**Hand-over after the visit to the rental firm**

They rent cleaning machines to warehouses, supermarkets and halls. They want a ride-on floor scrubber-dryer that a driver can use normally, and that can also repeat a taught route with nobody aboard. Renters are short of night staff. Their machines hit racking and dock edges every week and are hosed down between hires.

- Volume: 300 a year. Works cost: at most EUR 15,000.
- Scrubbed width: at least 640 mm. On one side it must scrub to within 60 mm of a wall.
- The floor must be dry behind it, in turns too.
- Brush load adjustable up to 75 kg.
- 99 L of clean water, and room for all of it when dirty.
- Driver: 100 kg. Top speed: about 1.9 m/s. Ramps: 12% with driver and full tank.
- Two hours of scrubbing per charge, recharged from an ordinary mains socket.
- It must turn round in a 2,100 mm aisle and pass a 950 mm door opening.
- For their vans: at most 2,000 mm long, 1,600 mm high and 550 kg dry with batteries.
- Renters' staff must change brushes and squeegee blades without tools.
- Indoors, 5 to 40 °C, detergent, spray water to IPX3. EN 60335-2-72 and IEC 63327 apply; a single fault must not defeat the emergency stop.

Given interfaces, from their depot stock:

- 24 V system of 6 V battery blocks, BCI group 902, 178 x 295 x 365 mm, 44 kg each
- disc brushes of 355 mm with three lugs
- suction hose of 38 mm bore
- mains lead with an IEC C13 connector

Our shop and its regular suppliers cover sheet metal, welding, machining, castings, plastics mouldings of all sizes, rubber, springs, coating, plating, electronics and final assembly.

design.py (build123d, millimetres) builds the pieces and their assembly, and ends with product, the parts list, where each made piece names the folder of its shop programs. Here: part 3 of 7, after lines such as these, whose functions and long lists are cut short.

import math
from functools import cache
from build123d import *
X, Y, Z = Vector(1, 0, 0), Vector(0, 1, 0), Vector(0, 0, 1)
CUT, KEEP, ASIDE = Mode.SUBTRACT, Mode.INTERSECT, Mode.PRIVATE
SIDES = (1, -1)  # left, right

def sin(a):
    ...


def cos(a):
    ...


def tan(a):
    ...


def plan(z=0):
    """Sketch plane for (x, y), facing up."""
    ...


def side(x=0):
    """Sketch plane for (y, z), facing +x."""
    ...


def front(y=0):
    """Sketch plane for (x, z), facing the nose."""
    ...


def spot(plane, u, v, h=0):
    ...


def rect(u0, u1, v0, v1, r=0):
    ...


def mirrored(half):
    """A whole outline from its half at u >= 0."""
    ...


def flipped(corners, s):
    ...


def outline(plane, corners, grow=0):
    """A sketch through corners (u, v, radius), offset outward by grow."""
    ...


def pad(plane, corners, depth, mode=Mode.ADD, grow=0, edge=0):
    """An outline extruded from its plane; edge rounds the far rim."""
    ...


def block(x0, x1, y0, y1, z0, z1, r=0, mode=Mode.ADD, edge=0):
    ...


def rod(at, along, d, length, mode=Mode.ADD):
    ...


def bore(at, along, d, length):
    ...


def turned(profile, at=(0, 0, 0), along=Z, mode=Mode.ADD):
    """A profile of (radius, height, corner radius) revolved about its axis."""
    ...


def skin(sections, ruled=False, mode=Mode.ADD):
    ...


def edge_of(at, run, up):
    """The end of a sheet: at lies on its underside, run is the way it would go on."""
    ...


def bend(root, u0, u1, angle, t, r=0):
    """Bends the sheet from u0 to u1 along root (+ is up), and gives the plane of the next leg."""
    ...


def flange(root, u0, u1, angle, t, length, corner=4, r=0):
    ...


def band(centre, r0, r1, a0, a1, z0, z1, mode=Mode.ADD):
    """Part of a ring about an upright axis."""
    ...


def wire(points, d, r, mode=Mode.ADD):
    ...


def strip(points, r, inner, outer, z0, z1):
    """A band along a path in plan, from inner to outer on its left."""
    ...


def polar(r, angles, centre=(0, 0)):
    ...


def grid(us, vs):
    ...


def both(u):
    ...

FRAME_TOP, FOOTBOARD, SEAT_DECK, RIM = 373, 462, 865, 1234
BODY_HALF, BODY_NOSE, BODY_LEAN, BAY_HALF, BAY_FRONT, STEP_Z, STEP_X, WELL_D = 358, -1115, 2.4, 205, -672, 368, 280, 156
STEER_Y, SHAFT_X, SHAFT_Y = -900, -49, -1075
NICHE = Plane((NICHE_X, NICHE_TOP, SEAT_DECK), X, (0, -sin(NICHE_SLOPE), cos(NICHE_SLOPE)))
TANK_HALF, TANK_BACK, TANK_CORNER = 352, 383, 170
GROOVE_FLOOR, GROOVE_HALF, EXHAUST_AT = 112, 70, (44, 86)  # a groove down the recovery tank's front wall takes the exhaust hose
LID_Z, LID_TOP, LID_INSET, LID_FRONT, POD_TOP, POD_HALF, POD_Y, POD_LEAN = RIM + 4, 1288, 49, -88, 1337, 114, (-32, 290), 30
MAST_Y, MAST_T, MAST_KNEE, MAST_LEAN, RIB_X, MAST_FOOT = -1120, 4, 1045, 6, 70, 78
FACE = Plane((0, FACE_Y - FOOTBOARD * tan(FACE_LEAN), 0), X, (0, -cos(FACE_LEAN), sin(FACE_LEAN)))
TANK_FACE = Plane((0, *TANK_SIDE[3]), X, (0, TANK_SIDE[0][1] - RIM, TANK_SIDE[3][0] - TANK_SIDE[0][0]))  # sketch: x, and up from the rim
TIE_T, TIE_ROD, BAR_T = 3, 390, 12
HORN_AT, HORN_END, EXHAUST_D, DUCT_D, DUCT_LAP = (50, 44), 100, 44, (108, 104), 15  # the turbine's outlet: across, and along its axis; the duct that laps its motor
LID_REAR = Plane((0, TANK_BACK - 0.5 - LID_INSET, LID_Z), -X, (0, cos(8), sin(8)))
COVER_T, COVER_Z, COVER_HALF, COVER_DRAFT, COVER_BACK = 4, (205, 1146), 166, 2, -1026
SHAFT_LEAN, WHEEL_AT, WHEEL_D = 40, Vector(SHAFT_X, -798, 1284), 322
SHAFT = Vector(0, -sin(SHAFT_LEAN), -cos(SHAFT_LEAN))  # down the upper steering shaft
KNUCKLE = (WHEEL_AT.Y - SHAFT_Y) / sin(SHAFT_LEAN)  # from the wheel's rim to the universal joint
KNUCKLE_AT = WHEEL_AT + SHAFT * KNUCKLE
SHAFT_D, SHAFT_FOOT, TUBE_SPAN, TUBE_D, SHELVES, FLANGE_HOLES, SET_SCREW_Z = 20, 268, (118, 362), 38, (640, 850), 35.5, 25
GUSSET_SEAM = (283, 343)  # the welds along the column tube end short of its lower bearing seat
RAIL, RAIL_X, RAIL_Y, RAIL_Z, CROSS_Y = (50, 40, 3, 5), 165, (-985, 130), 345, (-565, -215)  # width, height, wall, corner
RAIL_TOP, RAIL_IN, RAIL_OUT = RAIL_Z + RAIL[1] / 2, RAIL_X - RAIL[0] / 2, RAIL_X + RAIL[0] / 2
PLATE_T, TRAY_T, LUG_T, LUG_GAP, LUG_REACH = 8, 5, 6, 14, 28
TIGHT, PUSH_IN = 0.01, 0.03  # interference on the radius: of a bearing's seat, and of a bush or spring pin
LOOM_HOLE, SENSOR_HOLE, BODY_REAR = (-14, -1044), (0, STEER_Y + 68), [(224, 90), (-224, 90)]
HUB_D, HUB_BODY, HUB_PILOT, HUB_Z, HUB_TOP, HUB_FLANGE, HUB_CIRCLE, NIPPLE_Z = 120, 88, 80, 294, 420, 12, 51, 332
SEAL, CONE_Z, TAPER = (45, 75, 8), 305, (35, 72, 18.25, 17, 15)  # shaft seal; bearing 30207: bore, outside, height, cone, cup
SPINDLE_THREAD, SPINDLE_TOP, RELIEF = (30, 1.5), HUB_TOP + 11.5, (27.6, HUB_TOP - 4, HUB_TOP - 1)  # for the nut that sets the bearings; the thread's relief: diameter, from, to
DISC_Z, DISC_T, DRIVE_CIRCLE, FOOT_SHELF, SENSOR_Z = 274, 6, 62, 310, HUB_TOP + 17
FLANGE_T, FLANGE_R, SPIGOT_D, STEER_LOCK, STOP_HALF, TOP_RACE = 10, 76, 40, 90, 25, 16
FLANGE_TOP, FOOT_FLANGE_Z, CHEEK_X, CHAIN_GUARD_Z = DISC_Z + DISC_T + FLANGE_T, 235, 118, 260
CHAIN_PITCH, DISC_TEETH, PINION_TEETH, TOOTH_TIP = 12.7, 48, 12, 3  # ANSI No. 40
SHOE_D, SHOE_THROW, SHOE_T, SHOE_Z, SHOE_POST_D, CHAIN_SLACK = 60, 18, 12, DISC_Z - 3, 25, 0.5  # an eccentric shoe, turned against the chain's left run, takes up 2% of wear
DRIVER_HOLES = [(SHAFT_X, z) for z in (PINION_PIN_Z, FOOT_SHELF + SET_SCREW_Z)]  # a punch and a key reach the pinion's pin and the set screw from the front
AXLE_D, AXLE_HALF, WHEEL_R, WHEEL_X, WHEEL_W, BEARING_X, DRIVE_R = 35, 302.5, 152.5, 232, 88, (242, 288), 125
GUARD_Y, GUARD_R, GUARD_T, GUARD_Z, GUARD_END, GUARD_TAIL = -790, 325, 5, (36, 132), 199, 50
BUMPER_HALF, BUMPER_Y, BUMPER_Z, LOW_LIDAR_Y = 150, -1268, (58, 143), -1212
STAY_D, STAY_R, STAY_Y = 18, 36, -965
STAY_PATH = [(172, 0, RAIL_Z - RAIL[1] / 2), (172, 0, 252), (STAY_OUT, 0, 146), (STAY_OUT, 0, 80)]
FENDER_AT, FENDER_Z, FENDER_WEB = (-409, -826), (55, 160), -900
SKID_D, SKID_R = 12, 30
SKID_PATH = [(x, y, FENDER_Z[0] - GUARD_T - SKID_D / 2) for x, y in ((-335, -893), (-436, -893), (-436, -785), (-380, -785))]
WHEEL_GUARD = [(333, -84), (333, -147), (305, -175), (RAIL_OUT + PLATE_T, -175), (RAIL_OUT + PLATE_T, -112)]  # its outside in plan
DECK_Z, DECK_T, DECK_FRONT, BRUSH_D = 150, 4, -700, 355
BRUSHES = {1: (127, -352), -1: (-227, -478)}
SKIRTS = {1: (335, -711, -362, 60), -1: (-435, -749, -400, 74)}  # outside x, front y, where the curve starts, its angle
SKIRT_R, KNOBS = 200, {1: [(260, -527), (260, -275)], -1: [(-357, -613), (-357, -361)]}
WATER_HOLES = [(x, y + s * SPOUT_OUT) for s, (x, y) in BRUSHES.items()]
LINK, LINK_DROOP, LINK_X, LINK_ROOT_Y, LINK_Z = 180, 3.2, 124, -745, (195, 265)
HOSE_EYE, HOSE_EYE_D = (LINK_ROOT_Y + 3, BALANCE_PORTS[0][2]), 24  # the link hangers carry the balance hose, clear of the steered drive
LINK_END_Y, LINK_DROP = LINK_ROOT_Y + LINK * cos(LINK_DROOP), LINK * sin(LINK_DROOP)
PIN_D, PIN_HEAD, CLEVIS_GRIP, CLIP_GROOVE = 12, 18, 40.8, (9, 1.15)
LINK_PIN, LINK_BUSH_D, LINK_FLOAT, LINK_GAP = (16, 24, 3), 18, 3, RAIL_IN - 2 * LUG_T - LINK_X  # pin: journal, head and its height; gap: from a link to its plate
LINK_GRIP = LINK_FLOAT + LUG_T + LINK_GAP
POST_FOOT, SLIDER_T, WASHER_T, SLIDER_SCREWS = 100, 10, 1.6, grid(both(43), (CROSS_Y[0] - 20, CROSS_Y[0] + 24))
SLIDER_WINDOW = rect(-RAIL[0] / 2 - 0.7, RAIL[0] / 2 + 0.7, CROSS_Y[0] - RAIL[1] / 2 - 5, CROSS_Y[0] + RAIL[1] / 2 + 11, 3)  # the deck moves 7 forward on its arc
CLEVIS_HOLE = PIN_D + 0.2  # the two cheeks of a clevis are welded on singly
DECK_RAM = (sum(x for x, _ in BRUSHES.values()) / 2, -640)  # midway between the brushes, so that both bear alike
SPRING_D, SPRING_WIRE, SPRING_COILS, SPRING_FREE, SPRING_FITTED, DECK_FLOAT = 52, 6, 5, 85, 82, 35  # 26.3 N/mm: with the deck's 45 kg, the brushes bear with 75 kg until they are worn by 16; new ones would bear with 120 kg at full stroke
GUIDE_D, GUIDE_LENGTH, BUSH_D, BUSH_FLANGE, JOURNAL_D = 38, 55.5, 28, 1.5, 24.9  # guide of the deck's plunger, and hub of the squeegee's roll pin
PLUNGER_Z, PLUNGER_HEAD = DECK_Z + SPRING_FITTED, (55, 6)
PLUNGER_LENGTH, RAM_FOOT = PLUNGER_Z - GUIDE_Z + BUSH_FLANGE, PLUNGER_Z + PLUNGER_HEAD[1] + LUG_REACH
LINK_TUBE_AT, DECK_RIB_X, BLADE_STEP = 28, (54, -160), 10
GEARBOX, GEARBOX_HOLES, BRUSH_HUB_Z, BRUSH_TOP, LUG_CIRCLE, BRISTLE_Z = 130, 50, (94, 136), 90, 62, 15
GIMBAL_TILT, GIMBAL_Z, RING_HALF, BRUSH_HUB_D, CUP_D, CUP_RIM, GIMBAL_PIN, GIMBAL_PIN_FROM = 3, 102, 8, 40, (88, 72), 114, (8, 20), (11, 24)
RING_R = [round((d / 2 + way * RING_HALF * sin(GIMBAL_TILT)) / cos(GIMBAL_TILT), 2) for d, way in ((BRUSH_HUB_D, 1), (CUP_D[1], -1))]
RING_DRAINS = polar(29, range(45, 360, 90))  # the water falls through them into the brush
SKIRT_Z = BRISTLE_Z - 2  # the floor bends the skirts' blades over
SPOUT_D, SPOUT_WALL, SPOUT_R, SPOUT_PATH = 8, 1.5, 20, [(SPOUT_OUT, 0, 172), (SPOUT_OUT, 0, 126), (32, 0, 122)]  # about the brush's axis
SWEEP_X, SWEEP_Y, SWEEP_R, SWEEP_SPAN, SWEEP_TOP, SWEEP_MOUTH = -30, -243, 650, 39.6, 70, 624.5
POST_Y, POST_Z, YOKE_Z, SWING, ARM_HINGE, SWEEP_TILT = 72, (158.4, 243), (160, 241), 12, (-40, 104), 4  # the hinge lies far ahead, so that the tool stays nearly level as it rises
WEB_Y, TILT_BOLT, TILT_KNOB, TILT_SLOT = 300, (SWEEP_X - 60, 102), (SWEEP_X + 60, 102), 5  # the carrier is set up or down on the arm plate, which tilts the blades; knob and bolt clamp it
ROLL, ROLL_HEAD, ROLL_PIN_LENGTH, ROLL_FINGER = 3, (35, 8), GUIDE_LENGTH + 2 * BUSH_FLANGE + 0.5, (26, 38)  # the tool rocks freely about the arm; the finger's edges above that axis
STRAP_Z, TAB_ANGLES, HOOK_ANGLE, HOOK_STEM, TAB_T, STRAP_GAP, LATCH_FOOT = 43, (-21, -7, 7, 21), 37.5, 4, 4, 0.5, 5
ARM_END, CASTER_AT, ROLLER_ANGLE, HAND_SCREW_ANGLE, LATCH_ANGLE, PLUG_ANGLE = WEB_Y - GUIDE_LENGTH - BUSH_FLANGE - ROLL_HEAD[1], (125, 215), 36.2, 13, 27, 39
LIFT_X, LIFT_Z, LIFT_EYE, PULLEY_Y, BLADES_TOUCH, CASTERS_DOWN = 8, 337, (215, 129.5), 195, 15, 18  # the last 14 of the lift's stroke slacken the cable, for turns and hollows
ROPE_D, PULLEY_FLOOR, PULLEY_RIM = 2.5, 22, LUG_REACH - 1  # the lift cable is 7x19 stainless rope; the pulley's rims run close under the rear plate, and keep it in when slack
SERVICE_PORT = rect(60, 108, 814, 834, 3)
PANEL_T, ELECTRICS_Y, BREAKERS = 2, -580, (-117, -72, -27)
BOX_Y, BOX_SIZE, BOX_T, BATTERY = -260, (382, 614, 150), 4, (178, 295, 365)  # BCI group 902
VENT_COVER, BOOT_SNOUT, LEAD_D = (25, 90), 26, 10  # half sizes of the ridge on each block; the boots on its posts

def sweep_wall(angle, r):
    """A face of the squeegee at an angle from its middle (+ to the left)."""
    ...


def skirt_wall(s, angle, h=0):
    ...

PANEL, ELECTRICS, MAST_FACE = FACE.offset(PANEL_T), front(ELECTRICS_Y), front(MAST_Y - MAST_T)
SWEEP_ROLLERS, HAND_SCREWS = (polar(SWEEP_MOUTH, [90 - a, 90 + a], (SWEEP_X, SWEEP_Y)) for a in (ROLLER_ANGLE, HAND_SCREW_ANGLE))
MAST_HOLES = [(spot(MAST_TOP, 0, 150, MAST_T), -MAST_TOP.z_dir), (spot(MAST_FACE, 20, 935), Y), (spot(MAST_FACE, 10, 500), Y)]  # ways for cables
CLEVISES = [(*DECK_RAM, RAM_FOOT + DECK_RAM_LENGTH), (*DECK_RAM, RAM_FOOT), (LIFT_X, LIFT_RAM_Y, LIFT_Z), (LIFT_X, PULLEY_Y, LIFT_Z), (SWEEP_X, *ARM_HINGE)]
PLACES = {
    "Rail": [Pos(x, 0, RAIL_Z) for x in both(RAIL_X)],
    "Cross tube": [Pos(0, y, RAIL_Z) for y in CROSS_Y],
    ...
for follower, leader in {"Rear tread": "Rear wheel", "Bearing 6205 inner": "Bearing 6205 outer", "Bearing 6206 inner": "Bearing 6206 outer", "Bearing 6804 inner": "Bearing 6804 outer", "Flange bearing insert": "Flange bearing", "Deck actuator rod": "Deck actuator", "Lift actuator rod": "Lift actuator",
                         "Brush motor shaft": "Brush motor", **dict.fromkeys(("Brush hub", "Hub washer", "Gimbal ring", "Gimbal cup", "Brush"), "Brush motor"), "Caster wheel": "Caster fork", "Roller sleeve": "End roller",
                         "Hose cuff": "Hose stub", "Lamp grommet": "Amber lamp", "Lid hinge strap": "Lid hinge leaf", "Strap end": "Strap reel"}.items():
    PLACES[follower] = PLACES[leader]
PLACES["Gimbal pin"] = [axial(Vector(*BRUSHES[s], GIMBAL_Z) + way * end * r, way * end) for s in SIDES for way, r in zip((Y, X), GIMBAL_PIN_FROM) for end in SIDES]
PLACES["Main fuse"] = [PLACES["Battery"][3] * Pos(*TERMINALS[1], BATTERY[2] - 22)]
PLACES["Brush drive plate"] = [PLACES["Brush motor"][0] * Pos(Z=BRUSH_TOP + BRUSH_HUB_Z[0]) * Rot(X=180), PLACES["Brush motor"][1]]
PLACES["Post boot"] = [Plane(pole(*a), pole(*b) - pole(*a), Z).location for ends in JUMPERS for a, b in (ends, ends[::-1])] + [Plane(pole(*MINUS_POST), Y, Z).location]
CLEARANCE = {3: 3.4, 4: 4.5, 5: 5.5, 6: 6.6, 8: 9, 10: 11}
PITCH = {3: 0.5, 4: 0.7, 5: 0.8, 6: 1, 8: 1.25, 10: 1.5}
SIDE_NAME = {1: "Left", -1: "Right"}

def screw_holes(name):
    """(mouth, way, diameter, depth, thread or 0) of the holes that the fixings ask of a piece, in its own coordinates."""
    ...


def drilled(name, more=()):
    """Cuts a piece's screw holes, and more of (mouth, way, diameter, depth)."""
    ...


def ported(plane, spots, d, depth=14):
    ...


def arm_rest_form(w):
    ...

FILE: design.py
def make_arm_rest():
    with BuildPart() as p:
        add(arm_rest_form(0))
        add(arm_rest_form(3), mode=CUT)
        for y in range(-605, -450, 15):
            block(258, 309, y - 1.5, y + 1.5, SEAT_DECK + 32.2, SEAT_DECK + 34, mode=CUT)
        drilled("Arm rest")
    return p.part


def grip_form(w):
    with BuildPart() as p:
        corners = mirrored([(52, TANK_BACK - LID_INSET - 20), (45, TANK_BACK - 22, 10)])
        skin([outline(plan(LID_Z + 2 + h), corners, -w - h * tan(2)) for h in (0, 18 - w)], True)
        fillet(p.edges().group_by(Axis.Z)[-1], 4.5 - w)
    return p.part


def grip_moulding():
    with BuildPart() as p:
        add(grip_form(0))
        add(pad(LID_REAR.offset(0.1), mirrored([(52, -4), (50, 36, 4)]), 2.9, ASIDE) & block(-60, 60, 300, 400, LID_Z + 2, LID_TOP, mode=ASIDE))
        add(grip_form(3), mode=CUT)
        pad(LID_REAR.offset(0.1), rect(-100, 100, -50, 50), -100, CUT)
    return p.part


def make_lid_grip():
    with BuildPart() as p:
        add(grip_moulding())
        drilled("Lid grip")
    return p.part


def box_tube(plane, length, w, h, wall, r):
    pad(plane, rect(-w / 2, w / 2, -h / 2, h / 2, r), length)
    pad(plane, rect(-w / 2, w / 2, -h / 2, h / 2, r), length, CUT, -wall)


def make_rail():
    with BuildPart() as p:
        box_tube(front(RAIL_Y[1]), RAIL_Y[1] - RAIL_Y[0], *RAIL)
    return p.part


def make_cross_tube():
    with BuildPart() as p:
        box_tube(side(-RAIL_IN), 2 * RAIL_IN, *RAIL)
    return p.part


def make_steering_plate():
    r = 1.5 * PLATE_T
    nose = MAST_Y + PLATE_T + r
    with BuildPart() as p:
        pad(plan(RAIL_TOP), mirrored([(237, -690, 6), (237, -770, 20), (198, -830, 20), (198, -992, 10), (CHEEK_X, -1060, 10), (CHEEK_X, nose)]), PLATE_T)
        flange(edge_of((0, nose, RAIL_TOP), -Y, Z), -CHEEK_X, CHEEK_X, -90, PLATE_T, RAIL_TOP - r - FOOT_FLANGE_Z, r=r)
        drilled("Steering plate", ported(plan(FRAME_TOP), [(0, STEER_Y)], HUB_PILOT + 0.3) + ported(plan(FRAME_TOP), [(SHAFT_X, SHAFT_Y)], 24) + ported(front(MAST_Y), DRIVER_HOLES, 10)
                + ported(plan(FRAME_TOP), [LOOM_HOLE], 30) + ported(plan(FRAME_TOP), [SENSOR_HOLE], 14))
    return p.part


def make_nose_cheek():
    """Braces the flange that carries the mast."""
    back = MAST_Y + PLATE_T
    with BuildPart() as p:
        pad(side(), [(back, FOOT_FLANGE_Z + 6), (back + 16, FOOT_FLANGE_Z + 6, 4), (-920, RAIL_TOP - 14, 4), (-920, RAIL_TOP), (back + 14, RAIL_TOP), (back, RAIL_TOP - 14)], LUG_T)
    return p.part


def make_rear_plate():
    with BuildPart() as p:
        pad(plan(RAIL_TOP), mirrored([(237, 52, 6), (237, 132, 6), (38, 132, 10), (38, PULLEY_Y + 24, 10)]), PLATE_T)
        for x, y in BODY_REAR:  # slots let the warm tank grow
            block(x - 4.5, x + 4.5, y - 10.5, y + 10.5, RAIL_TOP, FRAME_TOP, 4.5, CUT)
        drilled("Rear plate", ported(plan(FRAME_TOP), [EXHAUST_AT], EXHAUST_D + 1))
    return p.part


def make_battery_tray():
    lip = BOX_Y - BOX_SIZE[1] / 2 + 3
    with BuildPart() as p:
        pad(plan(RAIL_TOP), mirrored([(182, lip, 0), (182, 48, 6)]), TRAY_T)
        flange(edge_of((0, lip, RAIL_TOP), -Y, Z), -182, 182, 90, TRAY_T, 20)  # holds the battery box when the machine brakes
        drilled("Battery tray", ported(plan(RAIL_TOP + TRAY_T), grid(both(80), (-470, -330, -120)), 60) + ported(plan(RAIL_TOP + TRAY_T), [(0, BOX_Y)], CLEARANCE[10]))
    return p.part


def make_battery_bar():
    """An insulator, which a rod between the four blocks draws down on their inner ends. Its wide ends lie between their vent covers, so it can't turn."""
    key = BATTERY[1] / 2 + 1 - VENT_COVER[1] - 1.5
    with BuildPart() as p:
        pad(plan(), mirrored([(66, -15, 6), (66, -key, 6), (112, -key, 6), (112, key, 6), (66, key, 6), (66, 15, 6)]), BAR_T)
        bore((0, 0, 0), Z, CLEARANCE[10], BAR_T)
    return p.part


def make_axle_plate():
    with BuildPart() as p:
        pad(side(), [(-160, RAIL_TOP - 7, 5), (70, RAIL_TOP - 7, 5), (70, 290, 30), (36, 112, 30), (-45, 112, 30), (-160, 176, 10)], PLATE_T)
        drilled("Axle plate", ported(side(PLATE_T), [(0, WHEEL_R)], AXLE_D + 0.3))
    return p.part


def link_plate(y, drop, corners, eyes=()):
    with BuildPart() as p:
        pad(side(), corners, LUG_T)
        drilled("", ported(side(LUG_T), [(y, z - drop) for z in LINK_Z], CLEARANCE[8]) + ported(side(LUG_T), eyes, HOSE_EYE_D))
    return p.part


def make_link_hanger():
    return link_plate(LINK_ROOT_Y, 0, [(LINK_ROOT_Y - 20, 175, 16), (LINK_ROOT_Y + 20, 175, 16), (LINK_ROOT_Y + 60, RAIL_TOP - 8, 4), (LINK_ROOT_Y - 30, RAIL_TOP - 8, 4)], [HOSE_EYE])


def make_actuator_hanger():
    root, (_, y, z) = CROSS_Y[0] - RAIL[0] / 2, CLEVISES[0]
    with BuildPart() as p:
        pad(side(), [(root, 331), (root, z + 18, 10), (y - 17, z + 18, 16), (y - 17, z - 16, 16), (root - 20, z - 16, 3), (root - 20, 331, 6)], LUG_T)
        bore((0, y, z), X, CLEVIS_HOLE, LUG_T)
    return p.part


def make_lug():
    with BuildPart() as p:
        pad(side(), mirrored([(17, 0), (17, LUG_REACH + 17, 17)]), LUG_T)
        bore((0, 0, LUG_REACH), X, CLEVIS_HOLE, LUG_T)
    return p.part


def tapped_end(z, way, d=10, depth=26):
    """A blind tapped hole with its drill point."""
    turned([(0, -1), (d / 2, -1), (d / 2, depth - 5), ((d - PITCH[d]) / 2, depth - 5), ((d - PITCH[d]) / 2, depth), (0, depth + 0.3 * (d - PITCH[d]))], z, way, CUT)


AXLE_PROFILE = [(AXLE_D / 2, BEARING_X[0] - 1.5), (16, BEARING_X[0]), (12.5, BEARING_X[0]), (12.5, AXLE_HALF - 1), (11.5, AXLE_HALF)]  # journals for 6205 bearings
POST_PROFILE = [(11.45, POST_Z[0]), (12.45, POST_Z[0] + 1), (12.45, POST_Z[1]), (AXLE_D / 2, POST_Z[1]), (AXLE_D / 2, RAIL_TOP)]


def make_rear_axle():
    with BuildPart() as p:
        turned([(0, -AXLE_HALF), *[(r, -x) for r, x in AXLE_PROFILE[::-1]], *AXLE_PROFILE, (0, AXLE_HALF)])
        for s in SIDES:
            tapped_end((0, 0, s * AXLE_HALF), -Z * s)
    return p.part


def make_swing_post():
    with BuildPart() as p:
        turned([(0, POST_Z[0]), *POST_PROFILE, (0, RAIL_TOP)])
        tapped_end((0, 0, POST_Z[0]), Z)
    return p.part


def make_guard_stay():
    with BuildPart() as p:
        wire(STAY_PATH, STAY_D, STAY_R)
    return p.part


def guard_layer(r0, r1, z0, z1, start):
    band((0, GUARD_Y), r0, r1, start, 360, z0, z1)
    block(r0, r1, GUARD_Y, GUARD_Y + GUARD_TAIL, z0, z1)


def make_front_guard():
    with BuildPart() as p:
        guard_layer(GUARD_R - GUARD_T, GUARD_R, *GUARD_Z, GUARD_END)
        drilled("Front guard")
    return p.part


def make_guard_rib():
    """Lies flat inside the guard, and carries a knock on the fender roller round to the bumper."""
    z0, z1, inside = 62, 62 + GUARD_T, GUARD_R - GUARD_T
    with BuildPart() as p:
        band((0, GUARD_Y), inside - 45, inside, GUARD_END - 10, 260, z0, z1)
        pad(plan(z0), [(-362, FENDER_WEB), (-312, FENDER_WEB), (-312, FENDER_WEB + 8), (-280, FENDER_WEB + 8), (-280, FENDER_WEB + 54), (-362, FENDER_WEB + 30, 8)], GUARD_T)
    return p.part

def make_bumper_wrap():
    root = GUARD_Y - math.sqrt(GUARD_R**2 - (BUMPER_HALF - 3) ** 2)
    with BuildPart() as p:
        strip([(BUMPER_HALF, root), (BUMPER_HALF, BUMPER_Y), (-BUMPER_HALF, BUMPER_Y), (-BUMPER_HALF, root)], 40, -3, 0, BUMPER_Z[0], BUMPER_Z[1] - 3)
    return p.part


def make_bumper_top():
    with BuildPart() as p:
        pad(plan(BUMPER_Z[1] - 3), mirrored([(BUMPER_HALF - 1, -1100, 4), (BUMPER_HALF - 1, BUMPER_Y + 1, 39)]), 3)
        drilled("Bumper top")
    return p.part


def make_fender_bracket():
    """Leads the deck's right side, which stands out past the body."""
    (x, y), t, web = FENDER_AT, GUARD_T, FENDER_WEB
    z0, z1, root = FENDER_Z[0] + t, FENDER_Z[1] - t, -math.sqrt(GUARD_R**2 - (web - GUARD_Y) ** 2)
    ear = [(-420, 0), (-330, 0), (-330, 58, 10), (x + 20, 81, 10), (x - 31, 81, 24), (x - 31, 28, 20)]
    with BuildPart() as p:
        pad(front(web), [(-420, z0), (-323, z0), (-323, z0 + 5), (root, z0 + 5), (root, z1 - 5), (-323, z1 - 5), (-323, z1), (-420, z1)], t)
        for z, s in ((z0, -1), (z1, 1)):
            leg = bend(edge_of((0, web, z), Z * s, -Y), -420 * s, -330 * s, -90, t)
            pad(leg, flipped(ear, s), t)
        drilled("Fender bracket")
    return p.part


def make_fender_skid():
    with BuildPart() as p:
        wire(SKID_PATH, SKID_D, SKID_R)
    return p.part


def wheel_guard(s):
    with BuildPart() as p:
        strip(flipped(WHEEL_GUARD, s), 6, 0, -3 * s, 22, 248)
        drilled(f"{SIDE_NAME[s]} wheel guard")
    return p.part


def make_left_wheel_guard():
    return wheel_guard(1)


def make_right_wheel_guard():
    return wheel_guard(-1)


def ring(outside, inside, z0, z1):
    with BuildPart() as p:
        turned(rect(inside / 2, outside / 2, z0, z1))
    return p.part


def make_bearing_spacer():
    return ring(32, 26, 0, BEARING_X[1] - BEARING_X[0] - 15)


def make_end_washer():
    return ring(33, CLEARANCE[10], 0, 3)


# ---------------------------------------------------------------- steering
CUP_TOP, TOP_SEAT = CONE_Z + TAPER[2], HUB_TOP - TOP_RACE
SEAL_TOP = HUB_Z + 1 + SEAL[2]
# Seats for the seal and the 30207, room for its cage and for grease, and the seat for the 6206; the bearings' load centres lie 104 apart
HUB_BORE = [(SEAL[1] / 2 + 0.5, HUB_Z), (SEAL[1] / 2, HUB_Z + 0.5), (SEAL[1] / 2, SEAL_TOP), (36.5, SEAL_TOP), (36 - TIGHT, SEAL_TOP + 0.5),
            (36 - TIGHT, CUP_TOP), (31.5, CUP_TOP), (31.5, CUP_TOP + 16), (27.5, CUP_TOP + 16), (27.5, TOP_SEAT), (31 - TIGHT, TOP_SEAT), (31 - TIGHT, HUB_TOP - 0.5), (31.5, HUB_TOP)]
HUB_OUTSIDE = [(HUB_PILOT / 2 - 1, HUB_TOP), (HUB_PILOT / 2, HUB_TOP - 1), (HUB_PILOT / 2, RAIL_TOP), (HUB_D / 2, RAIL_TOP), (HUB_D / 2, RAIL_TOP - HUB_FLANGE), (HUB_BODY / 2, RAIL_TOP - HUB_FLANGE), (HUB_BODY / 2, HUB_Z)]
# Both inner rings slide on, and the shoulder stays 2 under the 6206, so that the nut alone sets the play: it is run down to 10 Nm, and backed off 15 degrees (0.06)
SPINDLE_PROFILE = [(SPIGOT_D / 2 - 0.6, DISC_Z), (SPIGOT_D / 2 - 0.1, DISC_Z + 0.5), (SPIGOT_D / 2 - 0.1, FLANGE_TOP), (SEAL[0] / 2, FLANGE_TOP), (SEAL[0] / 2, CONE_Z - 3), (SEAL[0] / 2 - 1.2, CONE_Z), (TAPER[0] / 2 - TIGHT, CONE_Z),
                   (TAPER[0] / 2 - TIGHT, CUP_TOP), (TAPER[0] / 2 - 0.2, CUP_TOP + 2), (TAPER[0] / 2 - 0.2, TOP_SEAT - 4), (TAPER[0] / 2 - 1.4, TOP_SEAT - 2), (15 - TIGHT, TOP_SEAT - 2), (15 - TIGHT, SPINDLE_TOP - 1), (14, SPINDLE_TOP)]
TUBE_BORE = [(r, end + way * z) for end, way in zip(TUBE_SPAN, SIDES) for r, z in [(16.5, 0), (16 - TIGHT, 0.5), (16 - TIGHT, 7), (15, 7)][::way]]  # seats for 6804
LOWER_SHAFT_SPAN, UPPER_SHAFT_SPAN, SHAFT_GROUND = (SHAFT_FOOT, KNUCKLE_AT.Z - 33), (60, KNUCKLE - 33), SHAFT_D - 0.05
LOWER_PINS = [(at.position.Z, Plane(at).z_dir) for at in PLACES["Cross pin"][:3]]
UPPER_PINS = [((at.position - WHEEL_AT).dot(SHAFT), X) for at in PLACES["Cross pin"][3:]]


def make_steering_hub():
    """Its upper part is the pilot in the steering plate."""
    with BuildPart() as p:
        turned([*HUB_BORE, *HUB_OUTSIDE])
        drilled("Steering hub", [((HUB_BODY / 2, 0, NIPPLE_Z), -X, 6, 14)])
    return p.part


def make_bearing_shelf():
    """Holds the lower shaft's foot bearing close above the pinion."""
    with BuildPart() as p:
        pad(plan(FOOT_SHELF - LUG_T), [(LUG_T - CHEEK_X, MAST_Y + PLATE_T), (10, MAST_Y + PLATE_T), (10, SHAFT_Y + 33, 8), (LUG_T - CHEEK_X, SHAFT_Y + 33)], LUG_T)
        drilled("Bearing shelf", ported(plan(FOOT_SHELF), [(SHAFT_X, SHAFT_Y)], 24))
    return p.part


SHOE_POST_LENGTH = RAIL_TOP - SHOE_Z - SHOE_T


def make_shoe_post():
    with BuildPart() as p:
        rod((0, 0, 0), Z, SHOE_POST_D, SHOE_POST_LENGTH)
        tapped_end((0, 0, 0), Z)
    return p.part


def make_chain_shoe():
    with BuildPart() as p:
        rod((SHOE_THROW, 0, 0), Z, SHOE_D, SHOE_T)
        bore((0, 0, 0), Z, CLEARANCE[10], SHOE_T)
    return p.part


def make_spindle():
    with BuildPart() as p:
        turned([(0, DISC_Z), *SPINDLE_PROFILE, (0, SPINDLE_TOP)])
        turned(rect(RELIEF[0] / 2, 16, *RELIEF[1:]), mode=CUT)
    return p.part


def tip_radius(teeth):
    return CHAIN_PITCH / 2 / sin(180 / teeth) + TOOTH_TIP


def sprocket(teeth):
    r, step = tip_radius(teeth), 360 / teeth
    land = math.degrees(0.8 / r)
    corners = [(*polar(radius, [k * step + a])[0], round_) for k in range(teeth) for radius, a, round_ in ((r, -land, 0), (r, land, 0), (r - 12.5, step / 2, 4))]
    pad(plan(DISC_Z), corners, DISC_T)


def make_chain_disc():
    with BuildPart() as p:
        sprocket(DISC_TEETH)
        drilled("Chain disc", ported(plan(DISC_Z + DISC_T), [(0, 0)], SPIGOT_D + 0.1))
    return p.part


def make_spindle_flange():
    """The ends of its lobe meet the steering stop at full lock."""
    with BuildPart() as p:
        rod((0, 0, FLANGE_TOP), -Z, 2 * FLANGE_R + 24, FLANGE_T)
        block(-100, 100, -STOP_HALF, 100, DISC_Z, FLANGE_TOP, mode=CUT)
        rod((0, 0, FLANGE_TOP), -Z, 2 * FLANGE_R, FLANGE_T)
        drilled("Spindle flange", ported(plan(FLANGE_TOP), [(0, 0)], SPIGOT_D + 0.1))
    return p.part


def make_steering_stop():
    with BuildPart() as p:
        pad(front(STEER_Y + FLANGE_R + 2 + PLATE_T), rect(-STOP_HALF, STOP_HALF, DISC_Z + DISC_T + 3, RAIL_TOP), PLATE_T)
    return p.part


def make_chain_guard():
    """Under the pinion, where the chain runs onto it."""
    root = MAST_Y + PLATE_T + 4
    with BuildPart() as p:
        pad(plan(CHAIN_GUARD_Z), [(-108, root + 2, 4), (-80, root + 2), (-80, root), (0, root), (0, root + 2), (14, root + 2, 4), (14, -1030, 8), (-108, -1030, 8)], 2)
        flange(edge_of((0, root, CHAIN_GUARD_Z), -Y, Z), 0, 80, -90, 2, 22)
        drilled("Chain guard")
    return p.part


def make_sensor_bracket():
    z, half = SENSOR_Z + 11, HUB_PILOT / 2 + 4
    with BuildPart() as p:
        block(-half, half, -12, 12, z, z + 2)
        for s in SIDES:
            leg = flange(edge_of((s * half, 0, z), X * s, Z), -12, 12, -90, 2, z - FRAME_TOP - 6, 0)
            flange(leg.shift_origin(spot(leg, 0, z - FRAME_TOP - 6)), -12, 12, 90, 2, 18, 4)
        drilled("Sensor bracket")
    return p.part


def shaft(span, pins):
    with BuildPart() as p:
        r = SHAFT_GROUND / 2
        turned([(0, span[0]), (r - 1, span[0]), (r, span[0] + 1), (r, span[1] - 1), (r - 1, span[1]), (0, span[1])])
        for z, way in pins:
            bore(Z * z - way * SHAFT_D / 2, way, 6, SHAFT_D)
    return p.part


def make_lower_shaft():
    return shaft(LOWER_SHAFT_SPAN, LOWER_PINS)


def make_upper_shaft():
    return shaft(UPPER_SHAFT_SPAN, UPPER_PINS)


def make_column_tube():
    with BuildPart() as p:
        turned([*TUBE_BORE, (TUBE_D / 2, TUBE_SPAN[1]), (TUBE_D / 2, TUBE_SPAN[0])])
    return p.part


def make_tube_gusset():
    """One on each side of the column tube; its leg runs down the mast, ahead of the universal joint."""
    top, foot = GUSSET_SEAM
    on_tube = [WHEEL_AT + SHAFT * t - X.cross(SHAFT) * out for t, out in ((foot + 15, 24), (foot, 9), (foot, -10), (top, -10), (top + 7, 19))]
    with BuildPart() as p:
        pad(side(), [(MAST_Y, 885), (MAST_Y + 12, 885, 3), (MAST_Y + 20, 930, 20), (MAST_Y + 20, 985, 20), *[(q.Y, q.Z, 3) for q in on_tube], (MAST_Y + 20, 1062, 6), (MAST_Y, 1040)], LUG_T)
    return p.part


def make_mast_rib():
    """Runs up past the tube gussets, and takes the driver's push on the wheel."""
    face, foot = MAST_Y - MAST_T, BUMPER_Z[1] + MAST_T
    with BuildPart() as p:
        pad(side(), [(face, foot + 6), (face - 6, foot), (face - 42, foot), (face - 50, 400, 100), (face - 42, 940, 100), (face - 12, MAST_KNEE - 6, 4), (face, MAST_KNEE - 6)], LUG_T)
    return p.part


def make_mast_shelf():
    with BuildPart() as p:
        pad(plan(-LUG_T), mirrored([(50, MAST_Y - SHAFT_Y), (50, 33, 8)]), LUG_T)
        drilled("", ported(plan(), [(0, 0)], 24) + ported(plan(), grid(both(FLANGE_HOLES), [0]), CLEARANCE[6]))
    return p.part


def make_mast():
    """Carries the steering shafts, the column, the head, the white cover and the autonomy's boxes."""
    inside = lambda y: COVER_HALF - COVER_T - (COVER_BACK - y) * tan(COVER_DRAFT) - 2 * MAST_T
    low, high, knee, foot = inside(MAST_Y - 7.7), inside(MAST_Y + 4.3), MAST_KNEE - MAST_T * tan(MAST_LEAN / 2), BUMPER_Z[1] + 2 * MAST_T
    with BuildPart() as p:
        pad(front(MAST_Y), mirrored([(MAST_FOOT, foot), (MAST_FOOT, 215, 6), (low - 12, 228), (low, 228), (low, 900), (low - 12, 900, 3), (low - 12, 975, 3), (high, 975), (high, 1023), (high - 12, 1023), (104, 1034), (104, knee)]), MAST_T)
        for s in SIDES:
            flange(edge_of((s * low, MAST_Y, 0), X * s, -Y), *sorted((-s * 228, -s * 900)), 90 + COVER_DRAFT, MAST_T, 38)
            flange(edge_of((s * high, MAST_Y, 0), X * s, -Y), *sorted((-s * 975, -s * 1023)), COVER_DRAFT - 90, MAST_T, 47)
        flange(edge_of((0, MAST_Y, knee), Z, -Y), -104, 104, -MAST_LEAN, MAST_T, 200, 8)
        flange(edge_of((0, MAST_Y, foot), -Z, -Y), -MAST_FOOT, MAST_FOOT, 90, MAST_T, 40)
        drilled("Mast", [(at, way, 40, MAST_T + 1) for at, way in MAST_HOLES] + ported(MAST_FACE, [*DRIVER_HOLES, (SHAFT_X, SHELVES[1] + SET_SCREW_Z)], 10, 8))
    return p.part


# ---------------------------------------------------------------- scrub deck
def pin_profile(grip):
    r, (groove, width) = PIN_D / 2 - 0.04, CLIP_GROOVE
    return [(PIN_HEAD / 2, -3), (PIN_HEAD / 2, 0), (r, 0), (r, grip), (groove / 2, grip), (groove / 2, grip + width), (r, grip + width), (r, grip + 3), (r - 0.8, grip + 3.8)]


LINK_PIN_PROFILE = [(LINK_PIN[1] / 2, -LINK_PIN[2]), (LINK_PIN[1] / 2, 0), (LINK_PIN[0] / 2 - 0.02, 0), (LINK_PIN[0] / 2 - 0.02, LINK_GRIP - 0.4), (LINK_PIN[0] / 2 - 0.42, LINK_GRIP)]


def make_link_pin():
    """A headed sleeve, which its bolt clamps to the plate."""
    return revolved([(CLEARANCE[8] / 2, -LINK_PIN[2]), *LINK_PIN_PROFILE, (CLEARANCE[8] / 2, LINK_GRIP)])


def make_clevis_pin():
    with BuildPart() as p:
        turned([(0, -3), *pin_profile(CLEVIS_GRIP), (0, CLEVIS_GRIP + 3.8)])
    return p.part


def make_link():
    with BuildPart() as p:
        pad(side(), rect(-15, LINK + 15, -15, 15, 15), LUG_T)
        drilled("", ported(side(LUG_T), [(0, 0), (LINK, 0)], LINK_BUSH_D))
    return p.part


def make_link_tube():
    """Welded between a left and a right link, which then rise together and keep the deck level."""
    with BuildPart() as p:
        box_tube(side(-LINK_X), 2 * LINK_X, *ARM)
    return p.part


def make_deck_tower():
    return link_plate(LINK_END_Y, LINK_DROP, [(LINK_END_Y - 60, DECK_Z), (LINK_END_Y + 22, DECK_Z), (LINK_END_Y + 22, 274, 16), (LINK_END_Y - 18, 274, 16)])


def make_deck_post():
    """Hangs from the front cross tube, through the deck's slider."""
    with BuildPart() as p:
        box_tube(plan(POST_FOOT), RAIL_Z - RAIL[1] / 2 - POST_FOOT, *RAIL)
    return p.part


def make_deck_slider():
    with BuildPart() as p:
        block(-56, 56, CROSS_Y[0] - 37, CROSS_Y[0] + 43, DECK_Z, DECK_Z + SLIDER_T, 6)
        pad(plan(DECK_Z), SLIDER_WINDOW, SLIDER_T, CUT)
        drilled("Deck slider")
    return p.part


def make_deck_rib():
    """Under the deck plate, from its front flange to behind the gearboxes."""
    y, z = DECK_FRONT + DECK_T, DECK_Z - DECK_T
    with BuildPart() as p:
        pad(side(), [(y, z - 6), (y + 6, z), (-260, z), (-260, z - 12, 3), (-420, z - 36, 100), (y, z - 36)], LUG_T)
    return p.part


GUIDE_BORE = [(BUSH_D / 2 + 0.5, 0), (BUSH_D / 2, 0.5), (BUSH_D / 2, GUIDE_LENGTH - 0.5), (BUSH_D / 2 + 0.5, GUIDE_LENGTH)]


def make_guide_tube():
    return revolved([*GUIDE_BORE, (GUIDE_D / 2, GUIDE_LENGTH), (GUIDE_D / 2, 0)])


def journal_profile(head, length):
    (d, t), r = head, JOURNAL_D / 2
    return [(d / 2, -t), (d / 2, 0), (r, 0), (r, length - 1), (r - 1, length)]


def headed_journal(head, length):
    with BuildPart() as p:
        turned([(0, -head[1]), *journal_profile(head, length), (0, length)])
        tapped_end((0, 0, length), -Z)
    return p.part


def make_deck_plunger():
    """The actuator lifts the deck by this stem's end washer, and presses it down through the spring under its head."""
    return headed_journal(PLUNGER_HEAD, PLUNGER_LENGTH)


def make_deck_spring():
    return ring(SPRING_D, SPRING_D - 2 * SPRING_WIRE, 0, SPRING_FITTED)


def make_deck_plate():
    root = DECK_FRONT + 2 * DECK_T
    with BuildPart() as p:
        pad(plan(DECK_Z - DECK_T), [(300, root), (300, -190, 165), (-20, -190, 60), (-100, -235, 60), (-400, -235, 165), (-400, root)], DECK_T)
        flange(edge_of((0, root, DECK_Z - DECK_T), -Y, Z), -300, 400, -90, DECK_T, 72)
        pad(plan(DECK_Z), SLIDER_WINDOW, -DECK_T, CUT, 3)
        drilled("Deck plate", ported(plan(DECK_Z), BRUSHES.values(), 50) + ported(plan(DECK_Z), WATER_HOLES, SPOUT_D + 0.2) + ported(plan(DECK_Z), [DECK_RAM], GUIDE_D + 0.3))
    return p.part


def make_water_spout():
    """Pours into the gimbal's cup, and so into the middle of the brush."""
    with BuildPart() as p:
        wire(SPOUT_PATH, SPOUT_D, SPOUT_R)
        wire(SPOUT_PATH, SPOUT_D - 2 * SPOUT_WALL, SPOUT_R, CUT)
    return p.part


def make_deck_apron():
    with BuildPart() as p:
        pad(front(DECK_FRONT), rect(-420, 320, 20, 102), 3)
        for x in range(-390, 300, 45):
            pad(front(DECK_FRONT), rect(x - 3, x + 3, 10, 34), 3, CUT)
        drilled("Deck apron")
    return p.part


def make_apron_strap():
    with BuildPart() as p:
        pad(front(DECK_FRONT - 3), rect(-398, 298, 76, 100, 4), 2)
        drilled("Apron strap")
    return p.part


def skirt_layer(s, name, h0, h1, z0, z1, ahead=0):
    """One layer of a side skirt, from h0 to h1 outside of its face."""
    x, y0, y1, angle = SKIRTS[s]
    with BuildPart() as p:
        pad(side(x + s * h0), [(y0 - ahead, z0, 8), (y1, z0), (y1, z1), (y0 - ahead, z1, 0 if z1 == DECK_Z else 8)], s * (h1 - h0))
        band((x - s * SKIRT_R, y1), SKIRT_R + h0, SKIRT_R + h1, 90 - s * 90, 90 - s * (90 - angle), z0, z1)
        piece = f"{SIDE_NAME[s]} skirt {name}"
        drilled(piece, [(at - Z * BLADE_STEP, *rest) for at, *rest in screw_holes(piece) if name == "blade"])  # a second row sets the blade higher for worn brushes
    return p.part


def skirt_top(s):
    x, y0, y1, angle = SKIRTS[s]
    end = spot(skirt_wall(s, angle), 0, 0)
    with BuildPart() as p:
        pad(plan(DECK_Z), [(x, y0), (x, y1 + SKIRT_R * tan(angle / 2), SKIRT_R), (end.X, end.Y), (end.X - s * 8, end.Y - 40, 6), (x - s * 102, end.Y - 64, 6), (x - s * 102, y0, 6)], 3)
        for u, v in KNOBS[s]:
            block(*sorted((u + s * 4.5, u - s * 60)), v - 4.5, v + 4.5, DECK_Z, DECK_Z + 3, 4.5, CUT)
    return p.part


def skirt_strip(s):
    x, y0, y1, _ = SKIRTS[s]
    with BuildPart() as p:
        pad(side(x), [(y0, 46, 10), (y1 - 2, 46, 30), (y1 - 2, 83, 3), (y0, 83, 3)], s * 2)
        drilled(f"{SIDE_NAME[s]} skirt strip")
    return p.part


SKIRT_WALL, SKIRT_BLADE, SKIRT_BACKING = ("wall", -3, 0, 52, DECK_Z), ("blade", -7, -3, SKIRT_Z, 98, 20), ("backing", -13, -7, 54, 78)


def make_left_skirt_wall():
    return skirt_layer(1, *SKIRT_WALL)


def make_left_skirt_blade():
    return skirt_layer(1, *SKIRT_BLADE)


def make_left_skirt_backing():
    return skirt_layer(1, *SKIRT_BACKING)


def make_left_skirt_top():
    return skirt_top(1)


def make_left_skirt_strip():
    return skirt_strip(1)


def make_right_skirt_wall():
    return skirt_layer(-1, *SKIRT_WALL)


def make_right_skirt_blade():
    return skirt_layer(-1, *SKIRT_BLADE)


def make_right_skirt_backing():
    return skirt_layer(-1, *SKIRT_BACKING)


def make_right_skirt_top():
    return skirt_top(-1)


def make_right_skirt_strip():
    return skirt_strip(-1)


BRUSH_HUB_PROFILE = [(10.5, BRUSH_HUB_Z[0]), (10.02, BRUSH_HUB_Z[0] + 0.5), (10.02, BRUSH_HUB_Z[1] - 0.5), (10.5, BRUSH_HUB_Z[1]), (BRUSH_HUB_D / 2, BRUSH_HUB_Z[1]), (BRUSH_HUB_D / 2, BRUSH_HUB_Z[0])]
KEY_W, KEYWAY, BRUSH_TWIST = 6, (6.04, 12.8), 22  # DIN 6885 for a shaft of 20 k6; bore and keyway slide on, and stay free of zinc


def make_brush_hub():
    with BuildPart() as p:
        turned(BRUSH_HUB_PROFILE)
        block(0, KEYWAY[1], -KEYWAY[0] / 2, KEYWAY[0] / 2, *BRUSH_HUB_Z, mode=CUT)
        bore((0, -BRUSH_HUB_D, GIMBAL_Z), Y, GIMBAL_PIN[0], 2 * BRUSH_HUB_D)
    return p.part


def make_gimbal_ring():
    with BuildPart() as p:
        turned(rect(*RING_R, GIMBAL_Z - RING_HALF, GIMBAL_Z + RING_HALF))
        for way in (X, Y):
            bore(Z * GIMBAL_Z - way * CUP_D[0] / 2, way, GIMBAL_PIN[0] + 0.3, CUP_D[0])
        for at in RING_DRAINS:
            bore((*at, BRUSH_TOP), Z, 8, CUP_RIM - BRUSH_TOP)
    return p.part


def make_gimbal_cup():
    with BuildPart() as p:
        turned(rect(CUP_D[1] / 2, CUP_D[0] / 2, BRUSH_TOP, CUP_RIM))
        bore((-CUP_D[0], 0, GIMBAL_Z), X, GIMBAL_PIN[0], 2 * CUP_D[0])
    return p.part


def make_brush_drive_plate():
    """The brush's three lugs come up through the wide ends of the slots, and the drive turns them home past three spring fingers."""
    slot, finger, span = LUG_CIRCLE + 6.2, 3, (BRUSH_TOP, BRUSH_HUB_Z[0])
    with BuildPart() as p:
        turned(rect(CUP_D[0] / 2 + 0.15, 85, *span))
        for a in (0, 120, 240):
            band((0, 0), 2 * LUG_CIRCLE - slot, slot, a, a + BRUSH_TWIST, *span, CUT)
            for turn, d in ((0, 12.4), (BRUSH_TWIST, 21)):
                bore((*polar(LUG_CIRCLE, [a + turn])[0], BRUSH_TOP), Z, d, 4)
            band((0, 0), slot - 2, slot, a - 58, a, *span, CUT)
            band((0, 0), slot + finger, slot + finger + 2, a - 58, a + 9, *span, CUT)
            band((0, 0), slot - 1, slot + finger + 1, a + 7, a + 9, *span, CUT)
            rod((*polar(slot + 0.5, [a + 3.5])[0], BRUSH_TOP), Z, finger, 4)  # the lug lifts this bump by 0.8
    return p.part


def roller_profile(r, low, high):
    return [(6.2, 0.5), (12, 0.5), (12, low), (r - 4, low), (r, low + 4), (r, high - 4), (r - 4, high), (6.2, high)]


FENDER_ROLLER, END_ROLLER = roller_profile(40, 3, FENDER_Z[1] - FENDER_Z[0] - 0.5), roller_profile(50, 12, 41.5)
PULLEY = [(6.1, 0), (PULLEY_RIM, 0), (PULLEY_RIM, 10), (PULLEY_FLOOR, 10), (PULLEY_FLOOR, 16), (PULLEY_RIM, 16), (PULLEY_RIM, 26), (6.1, 26)]
SLEEVE_D, SLEEVE_BORE = 12, 9


def revolved(profile):
    with BuildPart() as p:
        turned(profile)
    return p.part


def make_fender_roller():
    return revolved(FENDER_ROLLER)


def make_end_roller():
    return revolved(END_ROLLER)


def make_pulley():
    return revolved(PULLEY)


def make_fender_sleeve():
    return ring(SLEEVE_D, SLEEVE_BORE, 0, FENDER_Z[1] - FENDER_Z[0])


def make_roller_sleeve():
    return ring(SLEEVE_D, SLEEVE_BORE, 0, 42)

# ---------------------------------------------------------------- squeegee
def make_swing_yoke():
    """Its two horns meet the rear axle at the ends of the swing."""
    root = POST_Y + 34
    horn = root - POST_Y + (POST_Y - math.sqrt((AXLE_D / 2) ** 2 - (YOKE_Z[0] - WHEEL_R) ** 2) - 8 - 50 * sin(SWING)) / cos(SWING) + 8
    with BuildPart() as p:
        pad(plan(YOKE_Z[1] - LUG_T), [(SWEEP_X + u, v, r) for u, v, r in mirrored([(30, root, 0), (30, POST_Y - 28, 24)])], LUG_T)
        web = flange(edge_of((SWEEP_X, root, YOKE_Z[1] - LUG_T), Y, Z), -30, 30, -90, LUG_T, YOKE_Z[1] - YOKE_Z[0] - 4 * LUG_T, 0)
        leg = bend(web.shift_origin(spot(web, 0, YOKE_Z[1] - YOKE_Z[0] - 4 * LUG_T)), -30, 30, -90, LUG_T)
        pad(leg, mirrored([(30, 0), (30, 16, 6), (58, 44, 10), (58, horn, 8), (42, horn, 8), (42, 62, 6)]), LUG_T)
        bore((SWEEP_X, POST_Y, YOKE_Z[0]), Z, BUSH_D, 100)
    return p.part


def make_yoke_lug():
    """Reaches forward under the axle to the arm's hinge, and guides the arm's flank."""
    web, (y, z) = POST_Y + 46, ARM_HINGE
    with BuildPart() as p:
        pad(side(), [(web, 222), (web, 146, 10), (20, z + 19, 60), (y - 17, z + 17, 16), (y - 17, z - 17, 16), (web + 36, z - 17, 24), (web + 36, 160, 40), (web + 10, 222, 4)], LUG_T)
        bore((0, y, z), X, CLEVIS_HOLE, LUG_T)
    return p.part


ARM, ARM_NOSE = (25, 25, 2.5, 4), 22


def make_trailing_arm():
    with BuildPart() as p:
        box_tube(Plane((SWEEP_X, ARM_END, ARM_HINGE[1]), X, -Y), ARM_END - ARM_HINGE[0] + ARM_NOSE, *ARM)
        bore((SWEEP_X - 20, *ARM_HINGE), X, PIN_D, 40)
    return p.part


def make_squeegee_carrier():
    with BuildPart() as p:
        pad(plan(SWEEP_TOP), [(SWEEP_X + u, v, r) for u, v, r in mirrored([(166, 188, 0), (166, 380, 0), (50, 396, 6), (30, 350, 10)])], 4)
        for s in SIDES:
            leg = bend(edge_of((SWEEP_X + s * 166, 0, SWEEP_TOP), X * s, Z), *sorted((-s * 188, -s * 380)), 90, 4)
            pad(leg, flipped([(188, 0), (380, 0), (380, 14, 4), (300, 26, 10), (188, 26, 6)], -s), 4)
        for x, y in HAND_SCREWS:  # open to the rear: a tool that snags pulls out from under its hand screws
            block(x - 4.5, x + 4.5, y - 4.5, y + 60, SWEEP_TOP, SWEEP_TOP + 4, 4.5, CUT)
        drilled("Squeegee carrier")
    return p.part


def make_roll_stop():
    """Its finger reaches into the arm plate's notch and ends the roll."""
    y, seat, (low, high) = LIFT_EYE[0], ARM_HINGE[1] + ARM[1] / 2, (ARM_HINGE[1] + h for h in ROLL_FINGER)
    with BuildPart() as p:
        pad(side(SWEEP_X - LUG_T / 2), [(y - 24, seat), (ARM_END - 3, seat), (ARM_END - 3, low, 3), (WEB_Y - 1, low), (WEB_Y - 1, high), (y - 14, high, 8)], LUG_T)
    return p.part


def make_lift_eye():
    """It lies plumb under the pulley, so that the lifted tool hangs straight."""
    (y, z), seat, root = LIFT_EYE, ARM_HINGE[1] + ARM[1] / 2, SWEEP_X + LUG_T / 2
    with BuildPart() as p:
        pad(front(y + LUG_T / 2), [(root, seat), (LIFT_X + 13, seat, 12), (LIFT_X + 13, z + 13, 12), (root, z + 13)], LUG_T)
        bore((LIFT_X, y - LUG_T, z), Y, 9, 2 * LUG_T)
    return p.part


def make_roll_pin():
    return headed_journal(ROLL_HEAD, ROLL_PIN_LENGTH)


def make_arm_plate():
    z, (low, high) = ARM_HINGE[1], ROLL_FINGER
    notch = LUG_T / 2 * cos(ROLL) + high * sin(ROLL)
    with BuildPart() as p:
        pad(front(WEB_Y), [(SWEEP_X + u, z + v, r) for u, v, r in mirrored([(78, -24, 8), (78, 18, 8), (24, high + 3, 6), (notch, high + 3, 0), (notch, low - 1, 0)])], PLATE_T)
        drilled("Arm plate", ported(front(WEB_Y - PLATE_T), [(SWEEP_X, z)], GUIDE_D + 0.3))
    return p.part


def make_carrier_web():
    foot, arch = SWEEP_TOP + 4, ARM_HINGE[1] + 19 + TILT_SLOT
    with BuildPart() as p:
        pad(front(WEB_Y + 4), [(SWEEP_X + u, v, r) for u, v, r in mirrored([(20, arch, 18), (20, foot, 0), (160, foot, 0), (160, 98, 8), (80, arch + 14, 20)])], 4)
        for u, v in (TILT_BOLT, TILT_KNOB):
            pad(front(WEB_Y + 4), rect(u - 4.5, u + 4.5, v - 4.5 - TILT_SLOT, v + 4.5 + TILT_SLOT, 4.5), 4, CUT)
    return p.part


def sweep_slot(angle, u0, u1, high, r):
    """A slot through a layer behind the rear wall."""
    pad(sweep_wall(angle, SWEEP_R - 6), rect(u0, u1, STRAP_Z - high / 2, STRAP_Z + high / 2, r), 12, CUT)


def squeegee_layer(name, r0, r1, z0, z1, span=SWEEP_SPAN):
    with BuildPart() as p:
        band((SWEEP_X, SWEEP_Y), SWEEP_R + r0, SWEEP_R + r1, 90 - span, 90 + span, z0, z1)
        if name == "Squeegee top":
            bore((SWEEP_X, SWEEP_Y + SWEEP_MOUTH, z0), Z, 35, z1 - z0)
        if name == "Rear blade":
            for a in (*TAB_ANGLES, *both(HOOK_ANGLE)):
                sweep_slot(a, -11, 11, TAB_T + 0.2, 1)
            for s in SIDES:
                pad(sweep_wall(s * span, SWEEP_R - 6), flipped([(-1, z0 + 3), (6, (z0 + z1) / 2), (-1, z1 - 3)], s), 12, CUT)
        if name == "Front blade":  # notches let the water in
            for a in range(-35, 36, 7):
                band((SWEEP_X, SWEEP_Y), 500, 700, 90 + a - 0.3, 90 + a + 0.3, z0 - 1, 12, CUT)
        drilled(name)
    return p.part


def make_squeegee_top():
    return squeegee_layer("Squeegee top", -54, -4, SWEEP_TOP - 4, SWEEP_TOP)


def make_squeegee_rear_wall():
    return squeegee_layer("Squeegee rear wall", -8, -4, 26, SWEEP_TOP - 4)


def make_squeegee_front_wall():
    return squeegee_layer("Squeegee front wall", -47, -43, 26, SWEEP_TOP - 4)


def make_rear_blade():  # it reaches 4 under the casters, so that the floor bends it over
    return squeegee_layer("Rear blade", -4, 0, -4, SWEEP_TOP - 1)


def make_front_blade():
    return squeegee_layer("Front blade", -51, -47, -2, SWEEP_TOP - 5)


def make_end_plug():  # shuts each end of the suction channel
    with BuildPart() as p:
        pad(side(-3), [(SWEEP_MOUTH + u, v) for u, v in mirrored([(21.5, 0), (21.5, 26), (17.5, 26), (17.5, SWEEP_TOP - 4)])], 6)
    return p.part


def make_blade_tab():
    with BuildPart() as p:
        pad(front(TAB_T / 2), [(-8, 0), (8, 0), (8, 12, 3), (-8, 12, 3)], TAB_T)
    return p.part


def make_blade_hook():
    with BuildPart() as p:
        pad(front(TAB_T / 2), [(-8, 0), (HOOK_STEM, 0), (HOOK_STEM, 5.6), (10, 5.6), (10, 12, 3), (-8, 12, 3)], TAB_T)
    return p.part


def hooked_strap(name, s):
    """From the gap under the latch to the hook at the end s; the latch draws both straps tight over the blade."""
    with BuildPart() as p:
        band((SWEEP_X, SWEEP_Y), SWEEP_R, SWEEP_R + 1.5, 90 - LATCH_ANGLE - s * STRAP_GAP, 90 - s * (HOOK_ANGLE - 2), STRAP_Z - 11, STRAP_Z + 11)
        band((SWEEP_X, SWEEP_Y), SWEEP_R, SWEEP_R + 1.5, 90 - s * (HOOK_ANGLE - 2), 90 - s * (HOOK_ANGLE + 1.4), STRAP_Z - 16, STRAP_Z + 16)
        sweep_slot(s * HOOK_ANGLE, *sorted((-s * HOOK_STEM, s * 18)), TAB_T + 0.4, 0)
        for a in TAB_ANGLES if s < 0 else []:
            sweep_slot(a, -16, 16, TAB_T + 0.4, 2)
        drilled(name)
    return p.part


def make_rear_strap():
    return hooked_strap("Rear strap", -1)


def make_short_strap():
    return hooked_strap("Short strap", 1)


def make_front_strap():
    return squeegee_layer("Front strap", -52.5, -51, STRAP_Z - 11, STRAP_Z + 11, SWEEP_SPAN - 0.8)


def make_hose_stub():
    return ring(38, 35, 0, 40)


# ---------------------------------------------------------------- panels and brackets
def make_front_panel():
    with BuildPart() as p:
        pad(FACE, [(-284, 466, 4), (238, 466, 4), (238, 862, 4), (-244, 862, 4), (-244, 696, 4), (-284, 696, 4)], PANEL_T)
        pad(FACE, rect(-200, -40, 490, 684, 10), PANEL_T, CUT)
        pad(FACE, rect(-130, -14, 810, 834, 3), PANEL_T, CUT)
        pad(FACE, SERVICE_PORT, PANEL_T, CUT)
        drilled("Front panel")
    return p.part


def make_corner_cover():
    with BuildPart() as p:
        pad(NICHE, [(-4, -12), (-4, -222), (-68, -222, 5), (-63, -12, 5)], 2)
        leg = bend(edge_of(spot(NICHE, -4, 0), X, NICHE.z_dir), 12, 222, 90, 2)
        pad(leg, [(12, 0), (222, 0), (222, 6), (118, 106, 8), (12, 3)], 2)
        drilled("Corner cover")
    return p.part


def make_tank_tie():
    """Ties the recovery tank's front to the walls of the battery bay, so that its floor screws aren't prised."""
    half, top, knee, foot = BAY_HALF - 2 * TIE_T, -330, -388, -432
    with BuildPart() as p:
        pad(TANK_FACE, mirrored([(0, top), (half - 14, top, 6), (half - 14, knee + 4, 3), (half, knee), (half, foot), (half - 30, foot, 6), (half - 50, knee + 10, 10), (0, knee + 10)]), TIE_T)
        for s in SIDES:
            flange(edge_of(spot(TANK_FACE, s * half, 0), X * s, TANK_FACE.z_dir), *sorted((-s * knee, -s * foot)), 90, TIE_T, 42)
        drilled("Tank tie")
    return p.part
